Builders of sightseeing carts, patrol vehicles and driverless carriers need a ready electric rolling chassis: frame, four wheels, drive, steering, suspension and brakes. They set their own body, seats, battery and controller on it. Passengers step in from the kerb, so the load floor must lie low. The vehicle works all day outdoors on paved paths, in rain and from −20 to +40 °C.

The body brings a 60 V supply with M8 cable lugs, a brake pedal, a hand lever and a steering column. The column ends in a telescopic shaft with a universal joint at each end and a socket for a 27-tooth serration of module 0.5. Customers stock 12 × 4J wheels with 145/70 R12 tyres, four M12 × 1.5 studs on a 100 mm circle and a 60 mm pilot.

The maker is a small light-vehicle builder. It can't write off press dies at this volume, and it assembles by hand.

| Target | Value |
|---|---|
| Volume | 200 a year |
| Factory cost | €2,600 at most |
| Payload; battery; gross | 500; 150; 900 kg |
| Chassis mass | 290 kg at most |
| Length × width × height | 3,000 × 1,550 × 600 mm at most |
| Clear floor, length × width | 1,000 × 1,200 mm at least |
| Laden floor height | 270 mm at most |
| Laden ground clearance | 120 mm at least |
| Drive rating | 60 V, 3 kW |
| Speed on the level | 30 km/h |
| Climb at gross mass | 14% |
| Hold without current | 14% at gross mass |
| Turning radius, outer wheel | 5 m at most |
| Steering input | takes 30 N·m; 4 turns at most |
| Wheel travel, laden | ±40 mm at least |
| Lean at 0.5 g, load centre 600 mm high | 3.5° at most |
| Pull on the column's mount | 1,000 N |
| One brake circuit lost | one axle still brakes |

**Design reasoning**

**A floor lower than the axles**

The floor height decides the frame. The tyre radius is 254 mm, so a 54 mm axle tube has its top at 281 mm. A straight ladder frame above it needs 50 mm of travel and an 80 mm rail, which puts its top at 411 mm. The limit is 270 mm. So I drop the frame between the axles: floor top at 240 mm, underside at 160 mm, and rails that climb over the axles to 525 mm in front and 495 mm behind. The price is a 285 mm step in front, which the body has to cover.

A wheelbase of 2,000 mm leaves 1,120 mm of clear floor between the risers. The sills make it 1,320 mm wide.

The main tubes are 80 × 40 × 2.5 mm on edge, in S235. As a severe case I stand payload and battery, 650 kg, on the third cross row: 6,380 N × 1.21 × 0.79 / 2.0 = 3,050 N·m. Two rails of about 11,300 mm³ share it at 135 MPa, so a bump of 1.7 times reaches yield. A load spread over the floor gives less. The body must spread it, and the welded corners need a fatigue test.

Every frame tube is sawn, the raised rails with mitres, and brackets are laser cut, some of them folded. That needs no dies. One member differs: over the drive I use a tube 40 mm deep, because an 80 mm one would clear the gearcase flange by only about 0.5 mm at full bump.

**Climbing 14% from 3 kW**

At 900 kg the grade takes 900 × 9.81 × 0.1387 = 1,225 N. With about 130 N of rolling drag that is 344 N·m at the wheels. Two direct hub motors would each have to give 172 N·m, and the customer would need two controllers. One inboard motor with 36 N·m peak does it through gears: 54/16 × 49/16 = 10.3, and 36 × 10.3 × 0.96 = 357 N·m. The cost aim settles it: one motor, two helical stages and a bought set of bevel gears in a rear drive axle.

At 30 km/h I allow 215 N of drag, or 1.8 kW. The motor then turns at about 3,240 rpm, 8% above its rated speed, so the controller must weaken the field a little. The climb uses peak torque and is for short ramps only. At the rated 94 N·m the chassis holds about 2.7% for as long as the motor stays cool.

For holding without current, a spring-applied 40 N·m brake sits on the motor's end. Through the gears it gives 413 N·m against 311 N·m on the grade. Two screws behind plugs release it for pushing. It also loads the gears harder than the motor does, so the final gear and half shafts are sized on 413 N·m.

The gearcase halves are A356 sand castings, split across the shafts. The joint face, bearing seats and dowel holes of each half are cut in one set-up. The axle's middle is one steel casting, since pressed halves would need dies. Gears are case-hardened 16MnCr5.

**Two axles that swing alike**

Independent front suspension would need wishbones, ball joints and a jig for wheel angles on each side. At 30 km/h a beam axle is enough and costs less. Each axle swings on a V frame whose nose sits in a greased swivel at the floor's end row, 386 mm from the axle. The swivel takes side force and lets the axle roll. Two outer links with rubber bushes steady it.

The front coils are 10 mm wire at 31 N/mm and the rear ones 12 mm at 69 N/mm. Both are set for the drawn height with payload and battery aboard. In roll the coils give only 55 + 122 = 177 N·m per degree. At 0.5 g the moment is 750 × 9.81 × 0.5 × 0.407 = 1,500 N·m, which would lean the body past the 7° where the rubbers stop it. So each axle gets an 18 mm anti-roll bar, which I estimate at 200 N·m per degree.

**Steering past a beam**

Parked, I estimate 200 N·m at each kingpin. The drag link works on a 140 mm arm, so the rack needs 400 / 0.14 = 2.9 kN. An eight-tooth pinion of 7 mm pitch radius turns that into 20 N·m, inside the 30 N·m the input must take. The rack's 145 mm of travel takes 3.3 turns.

The rack is single-ended and hangs ahead of the beam. One drag link runs to the right knuckle, and a track rod joins both knuckles. The pinion leans back 30°. Its line would meet the front cross member at about 450 mm height, so the column's lower joint has to sit below that. The rack rides on the axle, and the column's telescopic shaft takes up the movement. Two 50 × 30 × 2 mm bearers carry the column. The short one stands out 210 mm, and 1,000 N at its tip gives 73 MPa.

The kingpins stand upright in front view, which keeps the yokes simple but leaves 110 mm of scrub radius. A wheel that brakes harder than its mate will tug at the steering. That pull must be worked out before release; leaning the kingpins would cut it.

**Brakes and lines**

There are discs in front and drums behind. I buy the calipers and the drum brakes' complete backing plates, which bring the hand brake with them; discs and drums are cast and turned like the hubs. A tandem master cylinder feeds the calipers from one chamber and the wheel cylinders from the other. Steel pipes run along the frame, and three hoses cross to the moving parts. The motor's three phase cables turn back in slack loops before their cleat, so the axle can drop without pulling on them. They end at M8 studs on a rear shelf.

**Building and servicing it**

The frame is welded and powder coated first. Each axle is built complete on the bench and offered up from below with its springs; then come the pivot bolt, links, dampers and bar. Pipes, cables and wheels follow. Turning the track rod sets the toe, and turning the drag link centres the rack. With its leads off and four screws out, the motor slides 38 mm to the left and comes away rearward. Kingpins, swivels and pivots have grease nipples.

**Check against the brief**

- Size: met, 2,710 × 1,375 × 525 mm against 3,000 × 1,550 × 600, with the wheels straight, which is how a vehicle's width is measured; at full left lock the front tyres stand out to about 1,553 mm, which narrow gates must allow for.
- Clear floor: missed. It measures 1,120 × 1,320 mm between the risers, but the hand-brake cables and their anchor stand up to 20 mm above it, so the body's floor must bridge them. Before release the cables and their anchor must go below the floor's top; their bends have to be worked out, and the model below doesn't have this change yet. Laden height: met, 240 mm against 270.
- Ground clearance: not shown. It is 141 mm at the drain boss against 120, but on unloaded tyres, whose sink must prove under 21 mm; at full bump the pipe clips under the floor come down to about 103 mm, less that sink.
- Payload: met for standing load, 135 MPa against 235; the worst bump must be worked out, then bumps and fatigue tested.
- Mass: to be tested. I estimate 250 to 262 kg against 290. At the upper figure a full payload leaves 138 kg for the battery, so a 150 kg one misses the gross limit by 12 kg. Will the buyer accept 912 kg gross? The climb then takes 349 N·m against 357, so it must be tested at that weight.
- Drive rating: not shown. The motor is sold for 60 V and 3 kW; whether its smooth, closed housing sheds the heat at +40 °C must be worked out, and if not, it needs fins.
- Speed and climb: to be tested; the sums give 30 km/h, and 357 N·m against 344.
- Hold: met by calculation, 413 N·m against 311.
- Turning radius: met. The outer wheel turns 29° and the inner 32.5° on the worse side, which puts the radius between 4.2 and 4.7 m, against 5. The inner wheel turns less than it ideally should, so tyres scrub at full lock.
- Steering: turns met, 3.3 against 4. The 30 N·m is met by calculation: the pinion keeps a factor of about 1.5, and 4.3 kN at 21 mm puts some 420 MPa on the 13 mm necks of the bought ball studs. It is more with the left wheel jammed near full right lock, where the right knuckle's two levers shrink to 120 and 74 mm: 7.0 kN on the track rod and about 680 MPa. Studs of C45 would yield at 490 MPa, so I buy rod ends with studs of 42CrMo4, hardened and tempered to a yield of 900 MPa, which leaves a factor of 1.3. They must still be tested at 30 N·m before release.
- Wheel travel: met, about ±50 mm laden against ±40; the last 18 mm upward squeeze the bump rubbers.
- Lean: to be tested; just under 3° by estimate against 3.5°, without the tyres' give.
- Column mount: met, 73 MPa at 1,000 N against 235.
- Lost circuit: met by the split between front and rear.
- Volume: the processes suit 200 a year without press dies.
- Cost: not costed; every part must be priced against €2,600. The single motor, beam axle, sawn tube and bought calipers and backing plates serve it.
- Weather: not shown; the seals need a spray test, and the drive a start at −20 °C.
- Fits: met as drawn, with the 27-tooth serration of module 0.5, M8 studs, four M12 × 1.5 wheel studs on 100 mm and a 60 mm pilot.

Still open: without a load the frame stands 44 to 49 mm higher. That leaves almost no droop, and the caster falls from 8° to 1.5°, so the bare chassis should only be moved slowly. The ride with only a driver aboard must be worked out; stiffer springs would help.

design.py (build123d, millimetres) builds the pieces and their assembly, and ends with product, the parts list, where each made piece names the folder of its shop programs. Its other words: bodies: what moves as one, the first standing still; joins: how the copies of a body hold; joints: a tree, each at 0 in the pose drawn; stops: copies that meet at the end of a range; loops: pins that close a linkage; couples: gears, screws, belts and cables; rolls: how it runs on the floor; springs: their two ends; cables: drawn only; order: each copy with the way it comes from, and how far; show: about six seconds of the product at work; along: threaded on before the wire is fixed; bends: pressed aside as the other moves; carries: the load of its use; yearly: how many are made in a year; spec: the ratings, loads, sizes and flows of such a product; drives: what moves each axis; tools: tool points with their payload. Part 1 of 5:

FILE: design.py
"""Four-wheel electric rolling chassis. x across (+x is the vehicle's left), y rearward from the front axle, z up."""
import math

from build123d import *


SIDES = (-1, 1)
UP, DOWN, REAR, FRONT, LEFT, RIGHT = (0, 0, 1), (0, 0, -1), (0, 1, 0), (0, -1, 0), (1, 0, 0), (-1, 0, 0)
ON_BASE = (Align.CENTER, Align.CENTER, Align.MIN)

# Wheels: 12 x 4J rims, four M12 x 1.5 studs on PCD 100, nuts with the 60 degree cone
TRACK, WHEELBASE, TYRE_R, TYRE_W = 1230, 2000, 254, 145
RIM_R, RIM_FLANGE_R, RIM_W, SPOKES, TREAD_BLOCKS = 152.4, 167, 102, 8, 56
AXLE_Z = TYRE_R
STUD_PCD, STUDS, STUD_SEAT_D, PILOT_D = 100, 4, 12.5, 60
STUD_PITCH, RIM_HOLE, NUT_CONE_D = 1.5, 14, 22
HUB_X, HUB_FLANGE_D, HUB_FLANGE_T, HAT_T, WHEEL_T = 642, 128, 10, 5, 16
DISC_D, DISC_T, DISC_DEPTH, DRUM_D, DRUM_DEPTH = 210, 10, 70, 180, 80

# Frame
TUBE_W, TUBE_H, TUBE_WALL = 40, 80, 2.5
EDGE_BREAK = 0.3  # inside and out, on the tube ends that stay open
FRAME_W, RAIL_X, FLOOR_TOP, FRONT_TOP, REAR_TOP = 1320, 385, 240, 525, 495
NOSE_Y, TAIL_Y = -400, 2310
ROWS = (440, 825, 1210, 1560)  # middles of the floor's cross rows
FRONT_SLOPE, FRONT_DROP, REAR_SLOPE, REAR_DROP = 45, 80, 40, 95
BAY_Y, PLATFORM_YS = 15, (1905, 2050)
PLATFORM_MEMBER_H = 40  # the member over the drive is shallow, so that gearcase and motor clear it at full bump
BEARER_W, BEARER_H, BEARER_XS, SHORT_BEARER = 50, 30, (-28, 85), 210
LEVER_PLATE, LEVER_PLATE_Y = (70, 180, 4), 990
ANCHOR, ANCHOR_HOLES = (56, 24), (26, 12)  # for the hand-brake cables: width and height; pitch and height of the holes
FLOOR_Z, FRONT_Z, REAR_Z = (top - TUBE_H / 2 for top in (FLOOR_TOP, FRONT_TOP, REAR_TOP))
CROSS_L = 2 * RAIL_X - TUBE_W
SILL_X = (FRAME_W - TUBE_W) / 2
FLOOR_FRONT, FLOOR_REAR = ROWS[0] - TUBE_W / 2, ROWS[-1] + TUBE_W / 2

# Suspension: each axle swings on a V frame and two outer links. y is measured from the axle toward the floor.
PLATE_T, CLEVIS_L, CLEVIS_H, CLEVIS_NOSE, BOLT_HOLE, SLEEVE_BORE, CHEEK_T = 4, 50, 34, 16, 12.5, 12.2, 6
LINK_SLEEVE_L, DAMPER_SLEEVE_L, FORK_PLAY = 56, 36, 0.6  # a fork takes its sleeve with this play, and the bolt draws it shut
PIVOT_FLATS, PIVOT_FLANGE_D, PIVOT_FLANGE_T, PIVOT_END_PLAY = 34, 28, 3, 0.2  # bronze and steel flanges take the side force
PIVOT_SLEEVE_L = PIVOT_FLATS / 2 + 2 * PIVOT_FLANGE_T + PIVOT_END_PLAY / 2
LINK_GAP, DAMPER_GAP, PIVOT_GAP = (length + FORK_PLAY for length in (LINK_SLEEVE_L, DAMPER_SLEEVE_L, 2 * PIVOT_SLEEVE_L))
PIVOT_Y, PIVOT_Z, TRAVEL = FLOOR_FRONT - CLEVIS_H, 193, 50
BEAM_D, BEAM_WALL, BEAM_Z, AXLE_TUBE_D, AXLE_TUBE_WALL = 48, 6, 243, 54, 4
HANGER_X, HANGER_T, HANGER_GAP, HANGER_Y, ARM, ARM_WALL, ARM_Z = {"front": 297, "rear": 252}, 6, 48, 29, 30, 3, 165
ARM_NOSE_X, NOSE_PLATE_Y, NOSE_PLATE_T = 60, 310, 10
PIVOT_HEAD_D, PIVOT_HEAD_L, SWIVEL_D, SWIVEL_L, NOSE_D, NOSE_BORE, NOSE_L, NOSE_FLOAT = 44, 48, 25, 62, 42, 30, 55, 6
PIVOT_BUSH_D, PIVOT_BUSH_L, NOSE_BUSH_L, PIVOT_SLEEVE_D, THRUST_WASHER_T = 22, 16, 25, 16, 4
LINK_D, LINK_WALL, EYE_D, EYE_BORE, LINK_EYE_W, DAMPER_EYE_W, BUSH_BALL = 25, 3, 40, 34, 36, 22, 24
LINK_FRAME = {"front": (295, PIVOT_Y), "rear": (RAIL_X, PIVOT_Y - TUBE_W)}
LINK_AXLE = {"front": (376, -34), "rear": (RAIL_X, 0)}
DAMPER_L, DAMPER_D, DAMPER_ROD, DAMPER_SPARE = 215, 32, 12, 16  # the spare stroke is left at full bump
DAMPER_LEAN = {"front": 35, "rear": 0}  # the front dampers' upper eyes hang inboard of the rails, clear of the tyres at full lock and full roll
BUMP_Y, BUMP_D, BUMP_H, BUMP_GAP, BUMP_PAD_T, BUMP_STUD_L = -46, 50, 50, 35, 12, 10  # a rubber under each rail ends both bump and roll
BUMP_SEAT_X, BUMP_SEAT_YS, BUMP_SEAT_GAP, BUMP_DROP = 393, (-92, -28), 56, {"front": 40, "rear": 0}  # the front rubbers hang from posts
# The middle of each anti-roll bar is strapped to the swing arms. Its ends lie on the line that the axle swings about, so only roll twists it.
BAR_D, BAR_R, BAR_Y, BAR_ARM_X, BAR_END_X, BAR_BUSH_XS = 18, 36, 240, 168, 244, (221, 115)  # bushes on the frame and on the arms
BAR_BUSH_D, BAR_BUSH_L, BAR_RISE, STRAP, STRAP_HOLES, BAR_PAD = 36, 34, 20, (26, 82, 3), 62, (30, 82, 14)
SPRING_X, SPRING_D, PAN_D, PAN_T, PAD_T, SPIGOT_D, SPIGOT_L = 225, 100, 104, 6, 14, 34, 20
SPRING_WIRE, SPRING_COILS = {"front": 10, "rear": 12}, 4.5
ENDS = ("front", "rear")
END = {"front": Location(), "rear": Pos(0, WHEELBASE, 0) * Rot(0, 0, 180)}
AXLE_TOP = {"front": BEAM_Z + BEAM_D / 2, "rear": AXLE_Z + AXLE_TUBE_D / 2}
RAIL_UNDER = {"front": FRONT_TOP - TUBE_H, "rear": REAR_TOP - TUBE_H}
SPRING_Y = {"front": BAY_Y, "rear": WHEELBASE - PLATFORM_YS[0]}
PAN_Z = {"front": AXLE_TOP["front"], "rear": ARM_Z + ARM / 2}
SPRING_FITTED = {e: RAIL_UNDER[e] - PAN_Z[e] - 2 * (PAN_T + PAD_T) for e in ENDS}
SPRING_RATE = {e: 81500 * SPRING_WIRE[e] ** 4 / (8 * (SPRING_D - SPRING_WIRE[e]) ** 3 * SPRING_COILS) for e in ENDS}  # N/mm
PAYLOAD, BATTERY_KG, FRAME_KG, LOAD_Y = 500, 150, 100, ROWS[2]
SPRUNG_KG = {e: FRAME_KG / 2 + (PAYLOAD + BATTERY_KG) * share for e, share in zip(ENDS, (1 - LOAD_Y / WHEELBASE, LOAD_Y / WHEELBASE))}
# The springs stay seated at full droop and give the height drawn with payload and battery on; the bare frame stands 44 to 49 mm higher
SPRING_FREE = {e: SPRING_FITTED[e] + math.ceil(9.81 * SPRUNG_KG[e] / 2 * PIVOT_Y / (PIVOT_Y - SPRING_Y[e]) / SPRING_RATE[e]) for e in ENDS}
# In roll the coils give 55 and 122 N m a degree and each bar about 200: fully laden, with its middle 600 high, the body leans 5.6 degrees a g
BUMP_SEAT_Z = {e: RAIL_UNDER[e] - BUMP_DROP[e] - BUMP_PAD_T - BUMP_H - BUMP_GAP for e in ENDS}
BAR_Z = ARM_Z + ARM / 2 + BAR_PAD[2] + BAR_RISE
BAR_ARM_L = math.hypot(PIVOT_Y - BAR_Y, BAR_Z - PIVOT_Z)
BOUNCE = round(math.degrees(math.asin(TRAVEL / PIVOT_Y)), 1)

# Knuckles and rods, before the caster leans them back; arm eyes are (outward, y) from the kingpin
KINGPIN_X, KINGPIN_D, KINGPIN_BUSH_D, KINGPIN_BUSH_L = 505, 20, 25, 20
CASTER_ANGLE = 8  # laden; the axle tips forward as the frame rises, which leaves 1.5 degrees on the bare chassis
YOKE_T, YOKE_WEB, YOKE_GAP, YOKE_W, YOKE_REACH, YOKE_Z = 12, 14, 84, 60, 57, 263
BLOCK_IN, BLOCK_OUT, BLOCK_W, THRUST_H, BLOCK_PLAY, SHIM_T = 20, 30, 40, 10, 0.6, 0.5
BLOCK_Z, BLOCK_H = YOKE_Z - YOKE_GAP / 2 + BLOCK_PLAY, YOKE_GAP - THRUST_H - BLOCK_PLAY
SPINDLE_D, SPINDLE_SEATS, SPINDLE_L, SPINDLE_PITCH, SPINDLE_PIN = 38, (41, 97), 136, 1.5, (4, 131)  # the split pin's hole and its place
NIPPLE_THREAD, NIPPLE_SHANK, GREASE_HOLE = 6, 5.5, 3
GREASE_Z = YOKE_GAP / 2 + YOKE_T + YOKE_Z - BLOCK_Z - BLOCK_H / 2  # from the kingpin's head to the room between its bushes
STEER_ARM_T, STEER_ARM_Z, TRACK_EYE, DRAG_EYE = 14, 225, (19, -98), (0, -140)
CALIPER_PLATE_T, CALIPER_EAR = 14, (58, 42)
LOCK_BOLT_Y, LOCK_BOLT_L = 49, 45  # at full lock the edge of the yoke's web meets the middle of the bolt's head
BALL_D, BALL_DROP, BALL_STUD_L, ROD_D, ROD_BORE, ROD_THREAD, ROD_SETBACK = 20, 25, 31, 20, 10, 28, 42
TAPER_D, TAPER, BALL_STUD_PITCH, BALL_PIN = 14.5, 1 / 8, 1.25, (3.2, 12)  # the 1:8 seat of a tie rod end at its wide end; the split pin and its height over the arm
INSERT_L, ROD_FLATS = 40, 18  # one end of each rod has a left-hand thread, so turning the tube alters its length by up to 12 either way

# Steering rack, in its own frame: x along the rack, z along the pinion
RACK_AT, RACK_TILT, RACK_TRAVEL = (40, -125, 273), 30, (-75, 70)  # this gives about the same lock both ways, at which the tyres clear the rails in full roll
RACK_D, RACK_FROM, RACK_TO, RACK_PITCH_Y, RACK_TEETH = 22, -156, 84, 6.5, (-15, 15)
PINION_M, PINION_Z, PINION_SHIFT, PINION_ADDENDUM = 1.75, 8, 0.55, 0.75  # free of undercut, with a land of 0.75 on the tips
PINION_Y = RACK_PITCH_Y + PINION_M * (PINION_Z / 2 + PINION_SHIFT)
HOUSING_D, HOUSING_FROM, HOUSING_TO, NECK_D, NECK_L, RACK_BORE = 42, -66, 120, 34, 12, 24
LUG_XS, LUG_W, LUG_T, LUG_TOP, PLUG_FACE, RACK_BRACKET_GAP = (-38, 60), 32, 26, 46, 34, 32
PINION_BEARING_Z, RACK_EYE_X, RACK_EYE_D, RACK_EYE_NOSE, RACK_EYE_FLATS = 27, -190, 26, 14, 12
RACK_EYE_CONE, RACK_EYE_TURN = 4, 180 + RACK_TILT - CASTER_ANGLE  # the eye is part of the rack, and its ball stud stands parallel to the kingpins

# Rear axle and gearing, in a frame with z along the axle and x rearward
BANJO_R, BANJO_T, BANJO_WALL, BANJO_END, BANJO_FACE, BANJO_MOUTH_R, DOME_DEPTH = 109, 68, 6, 155, 42, 84, 110
TUBE_FROM, TUBE_TO, BACKPLATE_X, BACKPLATE_PCD = 135, 520, 556, 96
WHEEL_BEARING_X, WHEEL_BEARING, AXLE_NOSE_D = 573, 6206, 76
CASE_FLANGE_R, CASE_FLANGE_T, CASE_BOLT_R, CASE_BOLTS, DOWEL_AT = 107, 14, 97, 8, (49, 93)
DOWEL_D, DOWEL_L, DOWEL_DEPTH, DOWEL_SLOT_L = 6, 16, 10, 8  # the left half takes the upper dowel in a slot that points at the lower one
REGISTER_D, REGISTER_DEPTH, REGISTER_PLAY, FLANGE_SEAT = 172, 8, 0.25, (14, 10)  # the gearcase's pilot in the banjo; the screws' spot faces and the flange under them
O_RING_GROOVE = (52, 58, 1.5)  # its two diameters and depth
CASE_FLOOR, CASE_WALL, CASE_BOSS, CASE_EAR, CASE_PAD_Y, CASE_PILOT, DRAFT = 36, 6, 56, 44, 85, 6, 1.5
HELIX, BACKLASH, GEAR_LINE = 15, 0.12, 11.7
FINAL_M, FINAL_Z, LAY_PINION_Z, FIRST_M, FIRST_Z, INPUT_Z = 2.5, 54, 16, 2, 49, 16
FINAL_FACE, LAY_FACE, FIRST_FACE, INPUT_FACE = (-30, -8), (-32, -6), (17.5, 33.5), (15.5, 35.5)
SHAFT_BEARING, DIFF_BEARING, DIFF_D, DIFF_FLANGE_T, DIFF_PCD, CROSS_PIN = 38, 37, 72, 8, 92, (12, 76)
END_FLOAT = 0.1  # each gear shaft's shim is picked, after measuring, to leave this
BEVEL_M, SIDE_GEAR_Z, SPIDER_Z, AXLE_SPLINE, HUB_SPLINE, MOTOR_SPLINE = 3, 16, 10, 22, 27, 14  # splines of module 1
DIFF_ROOM, DIFF_WINDOW, DIFF_WINDOW_Z = (60, 24), 14, 16  # the bevel gears' room, and four windows that let the oil into it
SPIDER_SEAT, SPIDER_WASHER, SIDE_WASHER, BEVEL_PLAY = 30.2, (12.2, 20, 1.5), (32.2, 42, 1), 0.15  # washers: bore, outside, thickness
LAY_CENTRES = FINAL_M * (FINAL_Z + LAY_PINION_Z) / 2 / math.cos(math.radians(HELIX))
MOTOR_CENTRES = LAY_CENTRES + FIRST_M * (FIRST_Z + INPUT_Z) / 2 / math.cos(math.radians(HELIX))
RATIO = FINAL_Z / LAY_PINION_Z * FIRST_Z / INPUT_Z

# Motor: stations along x
MOTOR_D, STATOR_D, STATOR_BORE, MOTOR_SEAM, MOTOR_END, SHIELD_T = 146, 135, 80, 143, 252, 18
STACK_X, STACK_L, TIE_R, MOUNT_R, MOUNT_ANGLES = 146, 80, 62, 48, (-112.5, -37.5, 37.5, 112.5)
MOTOR_BEARINGS, BRAKE_D, BRAKE_L, BRAKE_PCD, MOTOR_KEY_X = (67, 250), 124, 46, 112, 280
WAVE_ROOM, BEARING_SLIDE = 2, 0.01  # the rear bearing slides in the shield, and a wave washer presses it toward the front one
RELEASE_SEAT, RELEASE_LIFT, BRAKE_SEAT = 36.5, 1.5, 39  # two turns on the release screws lift the brake without current
BOARD_D, BOARD_PCD, BOARD_T, STANDOFF_L, HALL_R, BOARD_TRIM, MAGNET_FLAT = 58, 48, 1.6, 8, 11, 8, 5  # the board's slots trim the timing by 8 degrees either way
COVER_T, COVER_BORE, COVER_DEPTH, COVER_DOME, COVER_BENDS, COVER_PCD = 2, 146.6, 62, (64, 26), (4, 5, 8), 88
COVER_LEAD_L, COVER_LEAD_ANGLE = 3.5, 16  # the mouth is wider than the O-ring; tumbling rounds its edges, and the ring is greased
COVER_GROOVE, COVER_RING_X, COVER_RING_CORD, GROMMET_HOLE = (142, 4), 262, 3, 9
TERMINAL_X, TERMINAL_BOX, BOX_FLOOR, LID_T = 197, (104, 72, 34), 5, 3
TERMINAL_PITCH, TERMINAL_STUD_X, GLAND_Z, BOX_SCREWS, LID_SCREWS = 23, -8, 16, (-32, 16), (48, 28)
SHOULDER_D, LEAD_X, LEAD_PITCH, LEAD_HOLE, LEAD_D, THERMISTOR_WAY = 133, 236, 13, 11, 7.5, (64, 0, 3.5)
BRAKE_X = MOTOR_END + SHIELD_T

# Connections on the frame
SHELF, SHELF_X, SHELF_Z, POST_X, POST_PITCH, POST_Y, SOCKET_AT = (285, 88, 4), 167.5, 452, 165, 56, -26, (285, 19)  # y is measured from the shelf's middle
CLEAT, CLEAT_AT, PHASE_D = (20, 48, 16), (40, 20), 10
PHASE_LOOP_X = -30  # where the phase cables turn back; at full droop and roll they still bend on over four diameters
MASTER_X, MASTER_Z, MASTER_PLATE, MASTER_BOLTS = 85, 408, (80, 110, 8), 56
HOSE_D, GUIDE_Y, GUIDE_DROP, GUIDE_LAP, GUIDE_HOLE = 9, 70, 16, 15, 14.5
PIPE_D, PIPE_RISE, PIPE_X, AXLE_CLIP_XS, REAR_UNION, TEE_X = 4.8, 3.6, 345, (-460, -200, 200, 460), (330, 205), 318

# Standard parts. Hexagons: across flats, bolt head, nut, lock nut, thin nut. Bearings: bore, outside, width, inner ring
HEXAGON = {6: (10, 4, 5.2, 7, 3.2), 8: (13, 5.3, 6.8, 9.2, 4), 10: (16, 6.4, 8.4, 11.4, 5), 12: (18, 7.5, 10.8, 14.4, 6), 14: (21, 8.8, 12.8, 17, 7), 16: (24, 10, 14.8, 19.6, 8), 24: (36, 15, 21.5, 28, 12)}
PITCH = {3: 0.5, 4: 0.7, 5: 0.8, 6: 1, 8: 1.25, 10: 1.5, 12: 1.75, 16: 2}
CASTLE = {12: (10, 15, 16, 3.5), 16: (13, 19, 22, 4.5)}  # DIN 935: hexagon's height, whole height, crown, slot
BEARINGS = {6002: (15, 32, 9, 20.4), 6005: (25, 47, 12, 32), 6007: (35, 62, 14, 44), 6203: (17, 40, 12, 24.4), 6204: (20, 47, 14, 28.6), 6206: (30, 62, 16, 40.4)}
TAPER_BEARINGS = {30204: (20, 47, 15.25, 14, 12), 30206: (30, 62, 17.25, 16, 14)}  # bore, outside, width, cone, cup
SHIMS = {"Differential": (50, 62), "Layshaft": (28, 40), "Input": (37, 47)}  # DIN 988
SEAT, GRIP = 0.01, 0.02  # interference of a bearing on its shaft, and in a hub or in aluminium
CAP_PRESS, ROTOR_PRESS, HUB_PRESS, STATOR_SHRINK = 0.09, 0.03, 0.04, 0.2  # the stator stays tight with its housing at 100 degrees
LEAD_IN = 0.5


# ---------------------------------------------------------------- sketches and places

def tan(degrees):
    return math.tan(math.radians(degrees))


def polar(radius, degrees, about=(0, 0)):
    return (about[0] + radius * math.cos(math.radians(degrees)), about[1] + radius * math.sin(math.radians(degrees)))


def at(origin, z=UP, x=None):
    """A place with its z axis, and if it matters its x axis, along the given ways."""
    z = Vector(z).normalized()
    x = Vector(x or (LEFT if abs(z.X) < 0.9 else REAR))
    return Location(Plane(origin, x_dir=x - z * x.dot(z), z_dir=z))


def spot(place, *point):
    return (place * Pos(*(point or (0, 0, 0)))).position


def way(place, direction):
    return spot(place, *direction) - spot(place)


def swung(point, centre, axis, degrees):
    return Vector(centre) + (point - Vector(centre)).rotate(Axis((0, 0, 0), axis), degrees)


def outline(points, plane=Plane.XY):
    return plane * Face(Wire.make_polygon([(*p, 0) for p in points]))


def half_section(points, edge=0.5):
    """The face to revolve about z, from (diameter, z) corners; square outside corners get a chamfer."""
    ring = [Vector(d / 2, z) for d, z in points]
    hand = sum(a.cross(b).Z for a, b in zip(ring, ring[1:] + ring[:1]))
    corners = []
    for a, b, c in zip(ring[-1:] + ring[:-1], ring, ring[1:] + ring[:1]):
        u, v = b - a, c - b
        square = abs(u.normalized().dot(v.normalized())) < 0.01 and u.cross(v).Z * hand > 0
        if edge and square and b.X > 0 and min(u.length, v.length) > 2.2 * edge:
            corners += [b - u.normalized() * edge, b + v.normalized() * edge]
        else:
            corners.append(b)
    return outline([(p.X, p.Y) for p in corners], Plane.XZ)


def stepped(start, outside, inside=(), edge=0.5):
    """The half section of a stepped shaft or sleeve: (diameter, z at which it ends) from start on, outside and inside."""
    def run(steps):
        return [p for (d, z), z0 in zip(steps, [start] + [z for _, z in steps]) for p in ((d, z0), (d, z))]
    return half_section(run(outside) + run(inside or [(0, outside[-1][1])])[::-1], edge)


def drilled(d, depth, thread=0, pitch=0):
    """The half section of a blind hole below z = 0 with the drill's point; with thread, the depth that is tapped."""
    core = d - (pitch or PITCH[d]) if thread else d
    mouth = [(d, 0), (d, -thread), (core, -thread)] if thread else [(d, 0)]
    return half_section([(0, 0), *mouth, (core, -depth), (0, -depth - core / 2 / tan(59))], 0)


def blind_holes(places, *sizes, **words):
    hole = Solid.revolve(drilled(*sizes, **words), 360, Axis.Z)
    return [place * hole for place in places]


def lead_in(mouth, d):
    """The chamfer at a bore's mouth; z of the place points into the bore."""
    return mouth * Pos(0, 0, -LEAD_IN) * Solid.make_cone(d / 2 + 2 * LEAD_IN, d / 2 - LEAD_IN, 3 * LEAD_IN)


def taper_seat(mouth):
    """The hole for a ball stud; z of the place points into it from its wide end."""
    return mouth * Solid.make_cone(TAPER_D / 2, (TAPER_D - TAPER * STEER_ARM_T) / 2, STEER_ARM_T)


def belt(circles):
    """The outline drawn tight round (x, y, radius) circles that are listed anticlockwise; radius 0 is a corner."""
    def normal(a, b):
        return math.degrees(math.atan2(b[1] - a[1], b[0] - a[0]) - math.acos((a[2] - b[2]) / math.dist(a[:2], b[:2])))
    edges = []
    for a, b, c in zip(circles[-1:] + circles[:-1], circles, circles[1:] + circles[:1]):
        come, go = normal(a, b), normal(b, c)
        if b[2]:
            edges.append(Edge.make_three_point_arc(*(polar(b[2], come + (go - come) % 360 * k / 2, b) for k in range(3))))
        edges.append(Edge.make_line(polar(b[2], go, b), polar(c[2], go, c)))
    return Face(Wire(edges))


def gear_radii(module, teeth, shift=0, helix=0, addendum=1):
    """Root, pitch and tip radius."""
    pitch = module * teeth / 2 / math.cos(math.radians(helix))
    return pitch + module * (shift - 1.25), pitch, pitch + module * (shift + addendum)


def flank(module, teeth, shift=0, helix=0, backlash=BACKLASH, count=5, addendum=1):
    """(radius, degrees from the tooth's middle) from root to tip of a 20 degree involute tooth."""
    root, pitch, tip = gear_radii(module, teeth, shift, helix, addendum)
    pressure = math.atan(tan(20) / math.cos(math.radians(helix)))
    base = pitch * math.cos(pressure)
    half = (math.pi / 2 + 2 * shift * tan(20)) / teeth - backlash / 2 / pitch + math.tan(pressure) - pressure
    radii = [max(root, base) + (tip - max(root, base)) * (k / (count - 1)) ** 1.5 for k in range(count)]
    points = [(r, math.degrees(half - math.tan(a := math.acos(base / r)) + a)) for r in radii]
    return ([(root, points[0][1])] if root < base else []) + points


def gear_outline(module, teeth, shift=0, helix=0, backlash=BACKLASH, addendum=1):
    """Involute teeth, the first one centred on +x."""
    points, edges, step = flank(module, teeth, shift, helix, backlash, addendum=addendum), [], 360 / teeth
    for k in range(teeth):
        rising, falling = ([Vector(polar(r, k * step + s * a)) for r, a in points] for s in SIDES)
        edges += [Edge.make_spline(rising), Edge.make_three_point_arc(rising[-1], polar(points[-1][0], k * step), falling[-1]), Edge.make_spline(falling[::-1]),
                  Edge.make_three_point_arc(falling[0], polar(points[0][0], (k + 0.5) * step), polar(points[0][0], (k + 1) * step - points[0][1]))]
    return Face(Wire(edges))


def twist(module, teeth, width, hand):
    return hand * math.degrees(width * tan(HELIX) / gear_radii(module, teeth, 0, HELIX)[1])


def helical_teeth(module, teeth, face, hand):
    width = face[1] - face[0]
    section = Pos(0, 0, face[0]) * gear_outline(module, teeth, 0, HELIX)
    return Solid.extrude_linear_with_rotation(section, (0, 0, face[0]), (0, 0, width), twist(module, teeth, width, hand))


def spline_hole(teeth):
    """Corners of the broached hole for a module 1 spline."""
    root, pitch, tip = gear_radii(1, teeth)
    sides = [(pitch - 0.7, 0.9), (pitch, 0.82), (tip + 0.15, 0.42)]
    half = [(r, math.degrees(w / pitch * (1.12 if r < pitch else 1))) for r, w in sides]
    return [polar(r, k * 360 / teeth + a) for k in range(teeth) for r, a in [(r, -a) for r, a in half] + half[::-1]]


def spline_bore(teeth):
    return teeth - 1.5


def bevel_blank(teeth, mate, face=9):
    """(diameter, z) of a bevel gear's toe root, toe tip, heel tip and heel root, with the cone's apex at the origin."""
    cone, reach = math.atan2(teeth, mate), BEVEL_M / 2 * math.hypot(teeth, mate)
    heel = [(2 * (reach * math.sin(cone) + h * math.cos(cone)), reach * math.cos(cone) - h * math.sin(cone)) for h in (0.8 * BEVEL_M, -1.3 * BEVEL_M)]
    return [(d * (1 - face / reach), z * (1 - face / reach)) for d, z in heel[::-1]] + heel


def bevel_gaps(teeth, mate):
    """The gaps of a straight bevel gear; the first tooth is centred on +x."""
    cone, reach = math.atan2(teeth, mate), BEVEL_M / 2 * math.hypot(teeth, mate)
    virtual = teeth / math.cos(cone)
    half = [polar(r, 180 / virtual - a) for r, a in flank(BEVEL_M, virtual, backlash=0.4, count=4)]
    half[0] = (BEVEL_M * (virtual / 2 - 1.1), half[0][1])
    gap = [(u - BEVEL_M * virtual / 2, v) for u, v in half + [(u, -v) for u, v in half[::-1]]]
    heel = [Vector(reach * math.sin(cone) + h * math.cos(cone), v, reach * math.cos(cone) - h * math.sin(cone)) for h, v in gap]
    cutter = Solid.make_loft([Wire.make_polygon([p * size for p in heel]) for size in (0.55, 1.15)], ruled=True)
    return [Rot(0, 0, (k + 0.5) * 360 / teeth) * cutter for k in range(teeth)]


def in_mesh(angle, teeth, mate_teeth, toward):
    """Where a tooth of the mate stands, when one of this gear stands at angle and the mate lies toward that way."""
    return toward + 180 + 180 / mate_teeth - (angle - toward) * teeth / mate_teeth


LAY_AT, MOTOR_AT = polar(LAY_CENTRES, GEAR_LINE), polar(MOTOR_CENTRES, GEAR_LINE)
MOUNTS = [polar(MOUNT_R, GEAR_LINE + a) for a in MOUNT_ANGLES]
CASE_FACE, CASE_PILOT_D = BANJO_FACE, REGISTER_D - REGISTER_PLAY
CASE_BOLTS_AT = [polar(CASE_BOLT_R, (k + 0.5) * 360 / CASE_BOLTS) for k in range(CASE_BOLTS)]


def rail_path(top, start, riser_face, slope, drop):
    """Middle line (y, z) of a raised rail, its slope and its riser, from the end beam to the underside of the floor."""
    half = TUBE_H / 2
    return [(start, top - half), (riser_face - drop / tan(slope) - half * tan(slope / 2), top - half),
            (riser_face - half, top - drop - half * tan(45 - slope / 2)), (riser_face - half, FLOOR_TOP - TUBE_H)]


RAIL_PATH = {"front": rail_path(FRONT_TOP, NOSE_Y + TUBE_W, FLOOR_FRONT, FRONT_SLOPE, FRONT_DROP),
             "rear": rail_path(REAR_TOP, WHEELBASE - TAIL_Y + TUBE_W, WHEELBASE - FLOOR_REAR + TUBE_W, REAR_SLOPE, REAR_DROP)}


def rail_cut(end, k):
    mitres = (0, {"front": FRONT_SLOPE, "rear": REAR_SLOPE}[end] / 2)
    mitres += (45 - mitres[1], 0)
    return dict(length=math.dist(*RAIL_PATH[end][k:k + 2]), bevels=(-mitres[k], mitres[k + 1]))


def arm_cut(end):
    inward, forward = HANGER_X[end] - ARM_NOSE_X, NOSE_PLATE_Y - HANGER_Y
    slant = math.degrees(math.atan2(inward, forward))
    return dict(length=math.hypot(inward, forward), w=ARM, h=ARM, wall=ARM_WALL, mitres=(slant, slant))


# The cut list of box tube: length on the middle line, the slant of each end in plan (mitres) or in height (bevels), and the ends that stay open (0 the first, 1 the last)
CUTS = {
    "End beam": dict(length=FRAME_W, open_ends=(0, 1)),
    "Front rail": rail_cut("front", 0), "Front slope": rail_cut("front", 1), "Front riser": dict(rail_cut("front", 2), open_ends=(1,)),
    "Rear rail": rail_cut("rear", 0), "Rear slope": rail_cut("rear", 1), "Rear riser": dict(rail_cut("rear", 2), open_ends=(1,)),
    "Floor rail": dict(length=FLOOR_REAR - TUBE_W - FLOOR_FRONT),
    "Sill": dict(length=FLOOR_REAR - FLOOR_FRONT, open_ends=(0, 1)),
    "Cross member": dict(length=CROSS_L),
    "Platform member": dict(length=CROSS_L, h=PLATFORM_MEMBER_H),
    "Outrigger": dict(length=SILL_X - RAIL_X - TUBE_W),
    "Centre member": dict(length=ROWS[1] - ROWS[0] - TUBE_W),
    "Short centre member": dict(length=ROWS[3] - ROWS[2] - TUBE_W),
    "Column bearer": dict(length=BAY_Y - NOSE_Y - 1.5 * TUBE_W, w=BEARER_W, h=BEARER_H, wall=2),
    "Short column bearer": dict(length=SHORT_BEARER, w=BEARER_W, h=BEARER_H, wall=2, open_ends=(1,)),
    "Damper mount": dict(length=DAMPER_LEAN["front"], w=BEARER_W, h=BEARER_H, wall=2, open_ends=(1,)),
    "Bump post": dict(length=BUMP_DROP["front"], w=ARM, h=ARM, wall=ARM_WALL),
    "Front swing arm": arm_cut("front"), "Rear swing arm": arm_cut("rear"),
}


def link_ends(end, side):
    """Frame eye and axle eye of an outer link."""
    return [Vector(side * x, y, PIVOT_Z) for x, y in (LINK_FRAME[end], LINK_AXLE[end])]


def damper_ends(end, side):
    """Axle eye and frame eye of a damper."""
    low, high = AXLE_TOP[end] + CLEVIS_H, RAIL_UNDER[end] - CLEVIS_H
    return Vector(side * RAIL_X, 0, low), Vector(side * (RAIL_X - DAMPER_LEAN[end]), math.sqrt(DAMPER_L ** 2 - (high - low) ** 2 - DAMPER_LEAN[end] ** 2), high)


def damper_stroke(end):
    """How far the damper closes at full bump and opens at full droop."""
    low, high = damper_ends(end, 1)
    return [abs((high - swung(low, (0, PIVOT_Y, PIVOT_Z), RIGHT, s * BOUNCE)).length - DAMPER_L) for s in (1, -1)]


LINK_L = {e: (link_ends(e, 1)[0] - link_ends(e, 1)[1]).length for e in ENDS}
RACK = Pos(*RACK_AT) * Rot(-RACK_TILT, 0, 0)
RACK_LINE = RACK * at((0, 0, 0), LEFT, DOWN)
CASTER = Pos(0, 0, AXLE_Z) * Rot(-CASTER_ANGLE, 0, 0) * Pos(0, 0, -AXLE_Z)
KINGPIN_UP = way(CASTER, UP)
EYE_ON_RACK = Pos(0, 0, RACK_EYE_X) * Rot(0, 0, RACK_EYE_TURN)  # its ball stud lies along x
RACK_EYE = RACK_LINE * EYE_ON_RACK
TRACK_BALLS = [spot(CASTER, s * (KINGPIN_X + TRACK_EYE[0]), TRACK_EYE[1], STEER_ARM_Z - BALL_DROP) for s in SIDES]
DRAG_BALLS = [spot(CASTER, -KINGPIN_X - DRAG_EYE[0], DRAG_EYE[1], STEER_ARM_Z - BALL_DROP), spot(RACK_EYE, -STEER_ARM_T / 2 - BALL_DROP, 0, 0)]
TRACK_ROD_L, DRAG_LINK_L = (round((b - a).length - 2 * ROD_SETBACK) for a, b in (TRACK_BALLS, DRAG_BALLS))


def lock_angles(shift):
    """Degrees that the right and the left knuckle turn, anticlockwise from above, with the rack moved by shift."""
    def follow(side, ball, rod_from, rod_to):
        pin, length = Vector(side * KINGPIN_X, 0, ball.Z), (ball - rod_from).length
        arm, reach = ball - pin, Vector(rod_to.X - pin.X, rod_to.Y)
        corner = math.acos((arm.length ** 2 + (rod_to - pin).length ** 2 - length ** 2) / (2 * arm.length * reach.length))
        turn = math.degrees(math.atan2(reach.Y, reach.X) + side * corner - math.atan2(arm.Y, arm.X))
        return (turn + 180) % 360 - 180
    track, drag = ([spot(CASTER.inverse(), *ball) for ball in balls] for balls in (TRACK_BALLS, DRAG_BALLS))
    right = follow(-1, drag[0], drag[1], drag[1] + Vector(shift, 0, 0))
    return right, follow(1, track[1], track[0], swung(track[0], (-KINGPIN_X, 0, 0), UP, right))


def lock_bolt_set(side):
    """How far the stop bolt's head stands off its plate, on the knuckle that is the inner one of the turn."""
    turn = abs(lock_angles(RACK_TRAVEL[side > 0])[side > 0])
    edge, _ = polar(math.hypot(YOKE_REACH - YOKE_WEB, YOKE_W / 2), turn + math.degrees(math.atan2(YOKE_W / 2, YOKE_REACH - YOKE_WEB)))
    return round(BLOCK_OUT - CALIPER_PLATE_T - HEXAGON[10][1] + edge, 1)


# ---------------------------------------------------------------- frame

def box_tube(length, w=TUBE_W, h=TUBE_H, wall=TUBE_WALL, mitres=(0, 0), bevels=(0, 0), open_ends=()):
    with BuildPart() as tube:
        with BuildSketch(Plane.YZ.offset(-h)):
            RectangleRounded(w, h, 2 * wall)
            RectangleRounded(w - 2 * wall, h - 2 * wall, wall, mode=Mode.SUBTRACT)
        extrude(amount=length + 2 * h)
        for x, mitre, bevel, keep in zip((0, length), mitres, bevels, (Keep.TOP, Keep.BOTTOM)):
            split(bisect_by=Plane((x, 0, 0), z_dir=(1, -tan(mitre), -tan(bevel))), keep=keep)
        for end in open_ends:
            chamfer(tube.edges().group_by(Axis.X)[-end], EDGE_BREAK)
    return tube.part


def round_tube(d, wall, length):
    with BuildPart() as tube:
        with BuildSketch():
            Circle(d / 2)
            Circle(d / 2 - wall, mode=Mode.SUBTRACT)
        extrude(amount=length)
    return tube.part


def plate(face, thickness, holes=()):
    """Flat plate on z = 0 with (x, y, diameter) holes."""
    with BuildPart() as cut:
        extrude(face, thickness, dir=UP)
        for x, y, d in holes:
            with Locations((x, y, thickness)):
                Hole(d / 2)
    return cut.part


def rounded(width, length, radius=4):
    x, y = width / 2 - radius, length / 2 - radius
    return belt([(-x, -y, radius), (x, -y, radius), (x, y, radius), (-x, y, radius)])


def channel(cheek, web, gap, t=PLATE_T, r=PLATE_T, holes=()):
    """A U bent from plate: the web's back lies on z = 0 from y = web[0] to web[1]; cheek and its holes are in (y, z)."""
    with BuildPart() as bracket:
        with BuildSketch(Plane.XZ.offset(-web[1])):
            with Locations((0, 2 * (t + r))):
                RectangleRounded(gap + 2 * t, 4 * (t + r), t + r)
                RectangleRounded(gap, 4 * (t + r) - 2 * t, r, mode=Mode.SUBTRACT)
        extrude(amount=web[1] - web[0])
        split(bisect_by=Plane.XY.offset(t + r), keep=Keep.BOTTOM)
        for x in (gap / 2, -gap / 2 - t):
            extrude(Plane.YZ.offset(x) * cheek, t, dir=LEFT)
        for y, z, d in holes:
            with Locations(at((0, y, z), LEFT)):
                Cylinder(d / 2, gap + 2 * t, mode=Mode.SUBTRACT)
    return bracket.part


def disc(x, y, d):
    return Pos(x, y) * Face(Wire.make_circle(d / 2))


def make_end_beam():
    return box_tube(**CUTS["End beam"])


def make_front_rail():
    return box_tube(**CUTS["Front rail"])


def make_front_slope():
    return box_tube(**CUTS["Front slope"])


def make_front_riser():
    return box_tube(**CUTS["Front riser"])


def make_rear_rail():
    return box_tube(**CUTS["Rear rail"])


def make_rear_slope():
    return box_tube(**CUTS["Rear slope"])


def make_rear_riser():
    return box_tube(**CUTS["Rear riser"])


def make_floor_rail():
    return box_tube(**CUTS["Floor rail"])


def make_sill():
    return box_tube(**CUTS["Sill"])


def make_cross_member():
    return box_tube(**CUTS["Cross member"])


def make_platform_member():
    return box_tube(**CUTS["Platform member"])


def make_outrigger():
    return box_tube(**CUTS["Outrigger"])


def make_centre_member():
    return box_tube(**CUTS["Centre member"])


def make_short_centre_member():
    return box_tube(**CUTS["Short centre member"])


def make_column_bearer():
    return box_tube(**CUTS["Column bearer"])


def make_short_column_bearer():
    return box_tube(**CUTS["Short column bearer"])


def make_lever_plate():
    w, length, t = LEVER_PLATE
    return plate(rounded(w, length, 2), t, [(x, 50 - length / 2, 9) for x in (-18, 12)])  # holes for a hand lever


def make_cable_anchor():
    (w, h), (pitch, rise) = ANCHOR, ANCHOR_HOLES
    return plate(belt([(-w / 2, 0, 0), (w / 2, 0, 0), (w / 2 - 8, h - 8, 8), (8 - w / 2, h - 8, 8)]), PLATE_T, [(s * pitch / 2, rise, HOSE_D + 0.5) for s in SIDES])


CLEAT_PITCH = CLEAT[1] / 3
CLEAT_SCREWS = [(CLEAT_AT[0] - SHELF_X, CLEAT_AT[1] + s * CLEAT_PITCH / 2) for s in SIDES]


def make_terminal_shelf():
    holes = [(POST_X - SHELF_X + s * POST_PITCH / 2, POST_Y, 6.6) for s in SIDES] + [(x, y, 4) for x, y in CLEAT_SCREWS]
    return plate(rounded(*SHELF[:2], 2), SHELF[2], holes + [(SOCKET_AT[0] - SHELF_X, SOCKET_AT[1], 20.4)])


def make_master_plate():
    w, h, t = MASTER_PLATE
    return plate(Pos(0, h / 2 - 22) * rounded(w, h, 8), t, [(0, 0, 26)] + [(s * MASTER_BOLTS / 2, 0, 9) for s in SIDES])


def make_hose_guide():
    return plate(belt([(-GUIDE_DROP - GUIDE_LAP, -13, 0), (0, 0, 13), (-GUIDE_DROP - GUIDE_LAP, 13, 0)]), PLATE_T, [(0, 0, GUIDE_HOLE)])


# ---------------------------------------------------------------- suspension

def clevis(gap):
    cheek = belt([(-CLEVIS_L / 2, 2 * PLATE_T, 0), (CLEVIS_L / 2, 2 * PLATE_T, 0), (CLEVIS_L / 2, 24, 0), (0, CLEVIS_H, CLEVIS_NOSE), (-CLEVIS_L / 2, 24, 0)])
    return channel(cheek, (-CLEVIS_L / 2, CLEVIS_L / 2), gap, holes=[(0, CLEVIS_H, BOLT_HOLE)])


def make_link_clevis():
    return clevis(LINK_GAP)


def make_damper_clevis():
    return clevis(DAMPER_GAP)


BEAM_BRACKET_H = 40  # from the eye up to the web's back


def make_beam_bracket():
    beam = (-LINK_AXLE["front"][1], PIVOT_Z + BEAM_BRACKET_H - BEAM_Z)
    web = (-20, beam[0] - math.sqrt((BEAM_D / 2) ** 2 - beam[1] ** 2))
    cheek = belt([(web[0], 8, 0), (beam[0] + 14, 8, 0), (beam[0] + 14, 24, 0), (0, BEAM_BRACKET_H, CLEVIS_NOSE), (web[0], 30, 0)])
    cheek -= [disc(*beam, BEAM_D), outline([(web[1], 0), (80, 0), (80, 10), (web[1], 10)])]
    return channel(cheek, web, LINK_GAP, holes=[(0, BEAM_BRACKET_H, BOLT_HOLE)])


def hanger(axle_z, axle_d):
    """y runs up from the foot; the cheeks wrap a third of the axle."""
    rise, flat = axle_z - (ARM_Z - ARM / 2 - 4), 2 * HANGER_T
    top = rise - math.sqrt((axle_d / 2) ** 2 - (HANGER_Y - flat - 2) ** 2)
    cheek = outline([(0, flat), (top, flat), (top, flat + 2), (rise, HANGER_Y), (rise, HANGER_Y + axle_d / 2 + 8), (0, 30)]) - disc(rise, HANGER_Y, axle_d)
    return channel(cheek, (0, top), HANGER_GAP, HANGER_T, HANGER_T)


def make_front_hanger():
    return hanger(BEAM_Z, BEAM_D)


def make_rear_hanger():
    return hanger(AXLE_Z, AXLE_TUBE_D)


def make_front_swing_arm():
    return box_tube(**CUTS["Front swing arm"])


def make_rear_swing_arm():
    return box_tube(**CUTS["Rear swing arm"])


def make_nose_plate():
    x, z = ARM_NOSE_X + 22, ARM_Z - PIVOT_Z
    face = belt([(-x, z - 15, 4), (x, z - 15, 4), (x, z + 17, 4), (0, 0, 33), (-x, z + 17, 4)])
    return plate(face, NOSE_PLATE_T, [(0, 0, NOSE_D + 0.4)])


def make_nose_sleeve():
    with BuildPart() as sleeve:
        revolve(stepped(0, [(NOSE_D, NOSE_L)], [(NOSE_BORE, NOSE_L)]), Axis.Z)
        with Locations(at((0, 0, NOSE_L / 2), REAR)):
            Cylinder(NIPPLE_THREAD / 2, NOSE_D, align=ON_BASE, mode=Mode.SUBTRACT)
    return sleeve.part


def make_pivot_cheek():
    return plate(belt([(-CLEVIS_H, -26, 0), (0, 0, 19), (-CLEVIS_H, 26, 0)]), CHEEK_T, [(0, 0, BOLT_HOLE)])


def make_pivot_pin():
    head = PIVOT_HEAD_L / 2
    with BuildPart() as pin:
        revolve(stepped(-head, [(PIVOT_HEAD_D, head), (SWIVEL_D - 0.06, head + SWIVEL_L), (16, head + SWIVEL_L + 26)], edge=1), Axis.Z)
        with Locations(*[(s * (PIVOT_FLATS + PIVOT_HEAD_D) / 2, 0, 0) for s in SIDES]):
            Box(PIVOT_HEAD_D, PIVOT_HEAD_D, PIVOT_HEAD_L, mode=Mode.SUBTRACT)
        Cylinder(PIVOT_BUSH_D / 2, 2 * PIVOT_HEAD_D, rotation=(0, 90, 0), mode=Mode.SUBTRACT)
        add([lead_in(at((s * PIVOT_FLATS / 2, 0, 0), (-s, 0, 0)), PIVOT_BUSH_D) for s in SIDES], mode=Mode.SUBTRACT)
        with Locations(at((0, 0, 0), REAR)):
            Cylinder(NIPPLE_THREAD / 2, PIVOT_HEAD_D, align=ON_BASE, mode=Mode.SUBTRACT)
    return pin.part


def make_pivot_sleeve():  # two meet in the middle of a pivot
    with BuildPart() as sleeve:
        revolve(stepped(0, [(PIVOT_SLEEVE_D - 0.06, PIVOT_SLEEVE_L - PIVOT_FLANGE_T), (PIVOT_FLANGE_D + 2, PIVOT_SLEEVE_L)], [(SLEEVE_BORE, PIVOT_SLEEVE_L)]), Axis.Z)
    return sleeve.part


def make_thrust_washer():
    return plate(disc(0, 0, 38), THRUST_WASHER_T, [(0, 0, 16.5)])


def link_tube(length):
    """Along x from one eye's middle to the other's, coped to both."""
    with BuildPart() as link:
        with BuildSketch(Plane.YZ.offset(16)):
            Circle(LINK_D / 2)
            Circle(LINK_D / 2 - LINK_WALL, mode=Mode.SUBTRACT)
        extrude(amount=length - 32)
        with Locations((0, 0, 0), (length, 0, 0)):
            Cylinder(EYE_D / 2, 2 * LINK_D, mode=Mode.SUBTRACT)
    return link.part


def make_front_link():
    return link_tube(LINK_L["front"])


def make_rear_link():
    return link_tube(LINK_L["rear"])


def make_link_eye():
    with BuildPart() as eye:
        revolve(stepped(-LINK_EYE_W / 2, [(EYE_D, LINK_EYE_W / 2)], [(EYE_BORE, LINK_EYE_W / 2)]), Axis.Z)
    return eye.part


def make_spring_pan():
    return plate(disc(0, 0, PAN_D), PAN_T, [(0, 0, 8)])


def make_seat_spigot():
    return round_tube(SPIGOT_D, 2, SPIGOT_L)


def make_front_spring():
    return round_tube(SPRING_D, SPRING_WIRE["front"], SPRING_FITTED["front"])


def make_rear_spring():
    return round_tube(SPRING_D, SPRING_WIRE["rear"], SPRING_FITTED["rear"])


def make_anti_roll_bar():  # its middle lies on the x axis, and its arms run along y
    corners = [(BAR_ARM_X, 0), (BAR_ARM_X, BAR_ARM_L), (BAR_END_X, BAR_ARM_L)]
    with BuildPart() as bar:
        with BuildLine():
            FilletPolyline([(-x, y) for x, y in corners[::-1]] + corners, radius=BAR_R)
        with BuildSketch(Plane((-BAR_END_X, BAR_ARM_L, 0), z_dir=LEFT)):
            Circle(BAR_D / 2)
        sweep()
    return bar.part


def make_bar_pad():
    return plate(rounded(*BAR_PAD[:2]), BAR_PAD[2], [(0, s * STRAP_HOLES / 2, 8) for s in SIDES])


def make_damper_mount():
    return box_tube(**CUTS["Damper mount"])


def make_bump_post():
    return box_tube(**CUTS["Bump post"])


def make_bump_pad():
    return plate(disc(0, 0, BUMP_D), BUMP_PAD_T, [(0, 0, 8)])


def bump_seat(end, axle_z, axle_d):
    """z runs down from the face that meets the rubber; the cheeks saddle the axle's far side."""
    (far, near), drop, r = BUMP_SEAT_YS, BUMP_SEAT_Z[end] - axle_z, axle_d / 2
    cheek = outline([(far, 8), (near, 8), (near, drop - r + 4), (0, drop - r + 4), (0, drop + 6), (-r - 22, drop + 6), (far, 26)]) - disc(0, drop, axle_d)
    return channel(cheek, BUMP_SEAT_YS, BUMP_SEAT_GAP)


def make_front_bump_seat():
    return bump_seat("front", BEAM_Z, BEAM_D)


def make_rear_bump_seat():
    return bump_seat("rear", AXLE_Z, AXLE_TUBE_D)


# ---------------------------------------------------------------- front axle

def make_front_beam():
    return round_tube(BEAM_D, BEAM_WALL, 2 * (KINGPIN_X - YOKE_REACH))


KINGPIN_GRIP = YOKE_GAP + 2 * YOKE_T


def make_yoke_web():
    return plate(rounded(YOKE_W, KINGPIN_GRIP + YOKE_T, 3), YOKE_WEB)


def make_yoke_cheek():
    root = YOKE_WEB - YOKE_REACH
    with BuildPart() as cheek:
        add(plate(belt([(root, -YOKE_W / 2, 0), (0, 0, YOKE_W / 2), (root, YOKE_W / 2, 0)]), YOKE_T, [(0, 0, KINGPIN_D)]))
        with Locations(at((0, 0, YOKE_T / 2), LEFT)):
            Cylinder(2.5, YOKE_W, align=ON_BASE, mode=Mode.SUBTRACT)  # M5 for the kingpin's set screw
    return cheek.part


KINGPIN_HEAD = 5


def make_kingpin():  # grease goes down its middle and out between the bushes
    d, groove = KINGPIN_D - 0.04, KINGPIN_GRIP + 0.5
    with BuildPart() as pin:
        revolve(stepped(-KINGPIN_HEAD, [(28, 0), (d, groove), (19, groove + 1.3), (d, groove + 5)]), Axis.Z)
        add(blind_holes([at((0, 0, -KINGPIN_HEAD), DOWN)], NIPPLE_THREAD, KINGPIN_HEAD + GREASE_Z + 2, thread=9), mode=Mode.SUBTRACT)
        with Locations((0, 0, GREASE_Z)):
            Cylinder(GREASE_HOLE / 2, KINGPIN_D, rotation=(90, 0, 0), mode=Mode.SUBTRACT)
    return pin.part


BLOCK_YS = (BLOCK_Z - AXLE_Z, BLOCK_Z + BLOCK_H - AXLE_Z)


def make_knuckle_block():  # in one piece with its spindle, which runs along z; y is up the kingpin
    (inner, outer), (pin, pin_z) = SPINDLE_SEATS, SPINDLE_PIN
    with BuildPart() as block:
        with Locations((0, BLOCK_YS[0], 0)):
            Box(BLOCK_W, BLOCK_H, BLOCK_IN + BLOCK_OUT, align=(Align.CENTER, Align.MIN, Align.MAX))
        revolve(stepped(-BLOCK_IN, [(SPINDLE_D, inner), (30 + SEAT, inner + 17), (28, outer - 2), (20 - SEAT, outer + 14), (16, SPINDLE_L)]), Axis.Z)
        with Locations((0, 0, -BLOCK_OUT)):
            Cylinder(KINGPIN_BUSH_D / 2, 2 * BLOCK_H, rotation=(90, 0, 0), mode=Mode.SUBTRACT)
        with Locations((0, 0, pin_z)):
            Cylinder(pin / 2, SPINDLE_D, rotation=(0, 90, 0), mode=Mode.SUBTRACT)
    return block.part


ARM_ROOT = [(BLOCK_OUT - 4, -BLOCK_W / 2, 0), (4 - BLOCK_IN, -BLOCK_W / 2, 0)]

def make_left_steering_arm():
    with BuildPart() as arm:
        add(plate(belt(ARM_ROOT + [(*TRACK_EYE, 15)]), STEER_ARM_T))
        add(taper_seat(Pos(*TRACK_EYE)), mode=Mode.SUBTRACT)
    return arm.part


def make_right_steering_arm():  # it is welded on with z downward
    with BuildPart() as arm:
        add(plate(belt(ARM_ROOT + [(*DRAG_EYE, 15), (*TRACK_EYE, 15)]), STEER_ARM_T))
        add([taper_seat(at((*eye, STEER_ARM_T), DOWN)) for eye in (TRACK_EYE, DRAG_EYE)], mode=Mode.SUBTRACT)
    return arm.part


def make_caliper_plate():
    y, z = CALIPER_EAR
    face = belt([(BLOCK_W / 2, 26, 0), (BLOCK_W / 2, -26, 0), (y, -z, 12), (y, z, 12)])
    return plate(face, CALIPER_PLATE_T, [(y, -z, 9), (y, z, 9), (LOCK_BOLT_Y, 0, 10)])


def stud_circle(z):
    return [(*polar(STUD_PCD / 2, k * 360 / STUDS), z) for k in range(STUDS)]


def make_front_hub():
    inner, outer = (KINGPIN_X + BLOCK_OUT + z - HUB_X for z in SPINDLE_SEATS)
    with BuildPart() as hub:
        revolve(stepped(inner - 10, [(76, -HUB_FLANGE_T), (HUB_FLANGE_D, 0), (PILOT_D - 0.1, 20)], [(62 - GRIP, inner + TAPER_BEARINGS[30206][2]), (54, outer - 8), (42, outer), (47 - GRIP, 20)], 1), Axis.Z)
        with Locations(*stud_circle(0)):
            Hole(STUD_SEAT_D / 2)
    return hub.part


def make_brake_disc():
    with BuildPart() as rotor:
        revolve(stepped(-DISC_DEPTH, [(DISC_D, DISC_T - DISC_DEPTH), (142, HAT_T)], [(131, 0), (PILOT_D, HAT_T)], 1), Axis.Z)
        with Locations(*stud_circle(HAT_T)):
            Hole(6.5)
    return rotor.part


def steering_rod(length):
    """Tapped at z = 0; the left-hand insert is welded to its other end."""
    with BuildPart() as rod:
        add(round_tube(ROD_D, (ROD_D - ROD_BORE) / 2, length - INSERT_L))
        Cylinder(6, ROD_THREAD, align=ON_BASE, mode=Mode.SUBTRACT)  # M12
    return rod.part


def with_flats(part, z):
    with BuildPart() as rod:
        add(part)
        with Locations(*[(s * (ROD_FLATS / 2 + 2), 0, z) for s in SIDES]):
            Box(4, 2 * ROD_D, 20, mode=Mode.SUBTRACT)
    return rod.part


def make_track_rod():
    return steering_rod(TRACK_ROD_L)


def make_drag_link():
    return with_flats(steering_rod(DRAG_LINK_L), DRAG_LINK_L / 2)


# ---------------------------------------------------------------- steering rack

GLAND_NOSE, GLAND_PINS, GLAND_THREAD, PLUG_THREAD = 4, 25, 8.5, 12.5  # both threads have a pitch of 1.5
PINION_FOOT, PINION_BUSH, GLAND_D, PLUG_D, RACK_BUSH, CAP_SEAT = -42, (14, -29, -13), 35, 24, (26, 20), (30, 12)


def rack_housing_casting(stock=0):
    """The housing before it is bored, parted on z = 0; stock stands on the faces that are machined."""
    with BuildPart() as casting:
        ends = (HOUSING_FROM - stock, HOUSING_TO + stock)
        neck = HOUSING_FROM + NECK_L
        with Locations(at((0, 0, 0), LEFT)):
            add(Solid.revolve(half_section([(0, ends[0] - stock / 2), (NECK_D, ends[0]), (NECK_D, neck), (HOUSING_D, neck + 3), (HOUSING_D, ends[1]), (0, ends[1] + stock / 2)], 0), 360, Axis.Z))
        with Locations((0, PINION_Y, 0)):
            add(Solid.revolve(half_section([(0, PINION_FOOT), (21, PINION_FOOT), (25, PINION_FOOT + 2), (27, -24), (43, -15), (47, 0), (44, LUG_TOP + stock), (0, LUG_TOP + stock)], 0), 360, Axis.Z))
        with Locations(at((0, 0, 0), FRONT)):
            add(Solid.revolve(half_section([(0, 0), (39, 0), (39, PLUG_FACE + stock), (0, PLUG_FACE + 1.5 * stock)], 0), 360, Axis.Z))
        for x, web in zip(LUG_XS, (20, 0)):  # the first lug runs into the pinion's tower
            extrude(Pos(x + web / 2, 0, 0) * rounded(LUG_W - 2 + web, LUG_T, 5), LUG_TOP + stock, taper=DRAFT)
        foot, head = Pos(0, -13, 0) * rounded(7, 26, 2), Pos(0, -7, LUG_TOP - 4) * rounded(4.6, 15, 2)
        for x in LUG_XS:
            add([Pos(x + s * (LUG_W / 2 - 5), 0, 0) * Solid.make_loft([foot.outer_wire(), head.outer_wire()], ruled=True) for s in SIDES])
    return casting.part
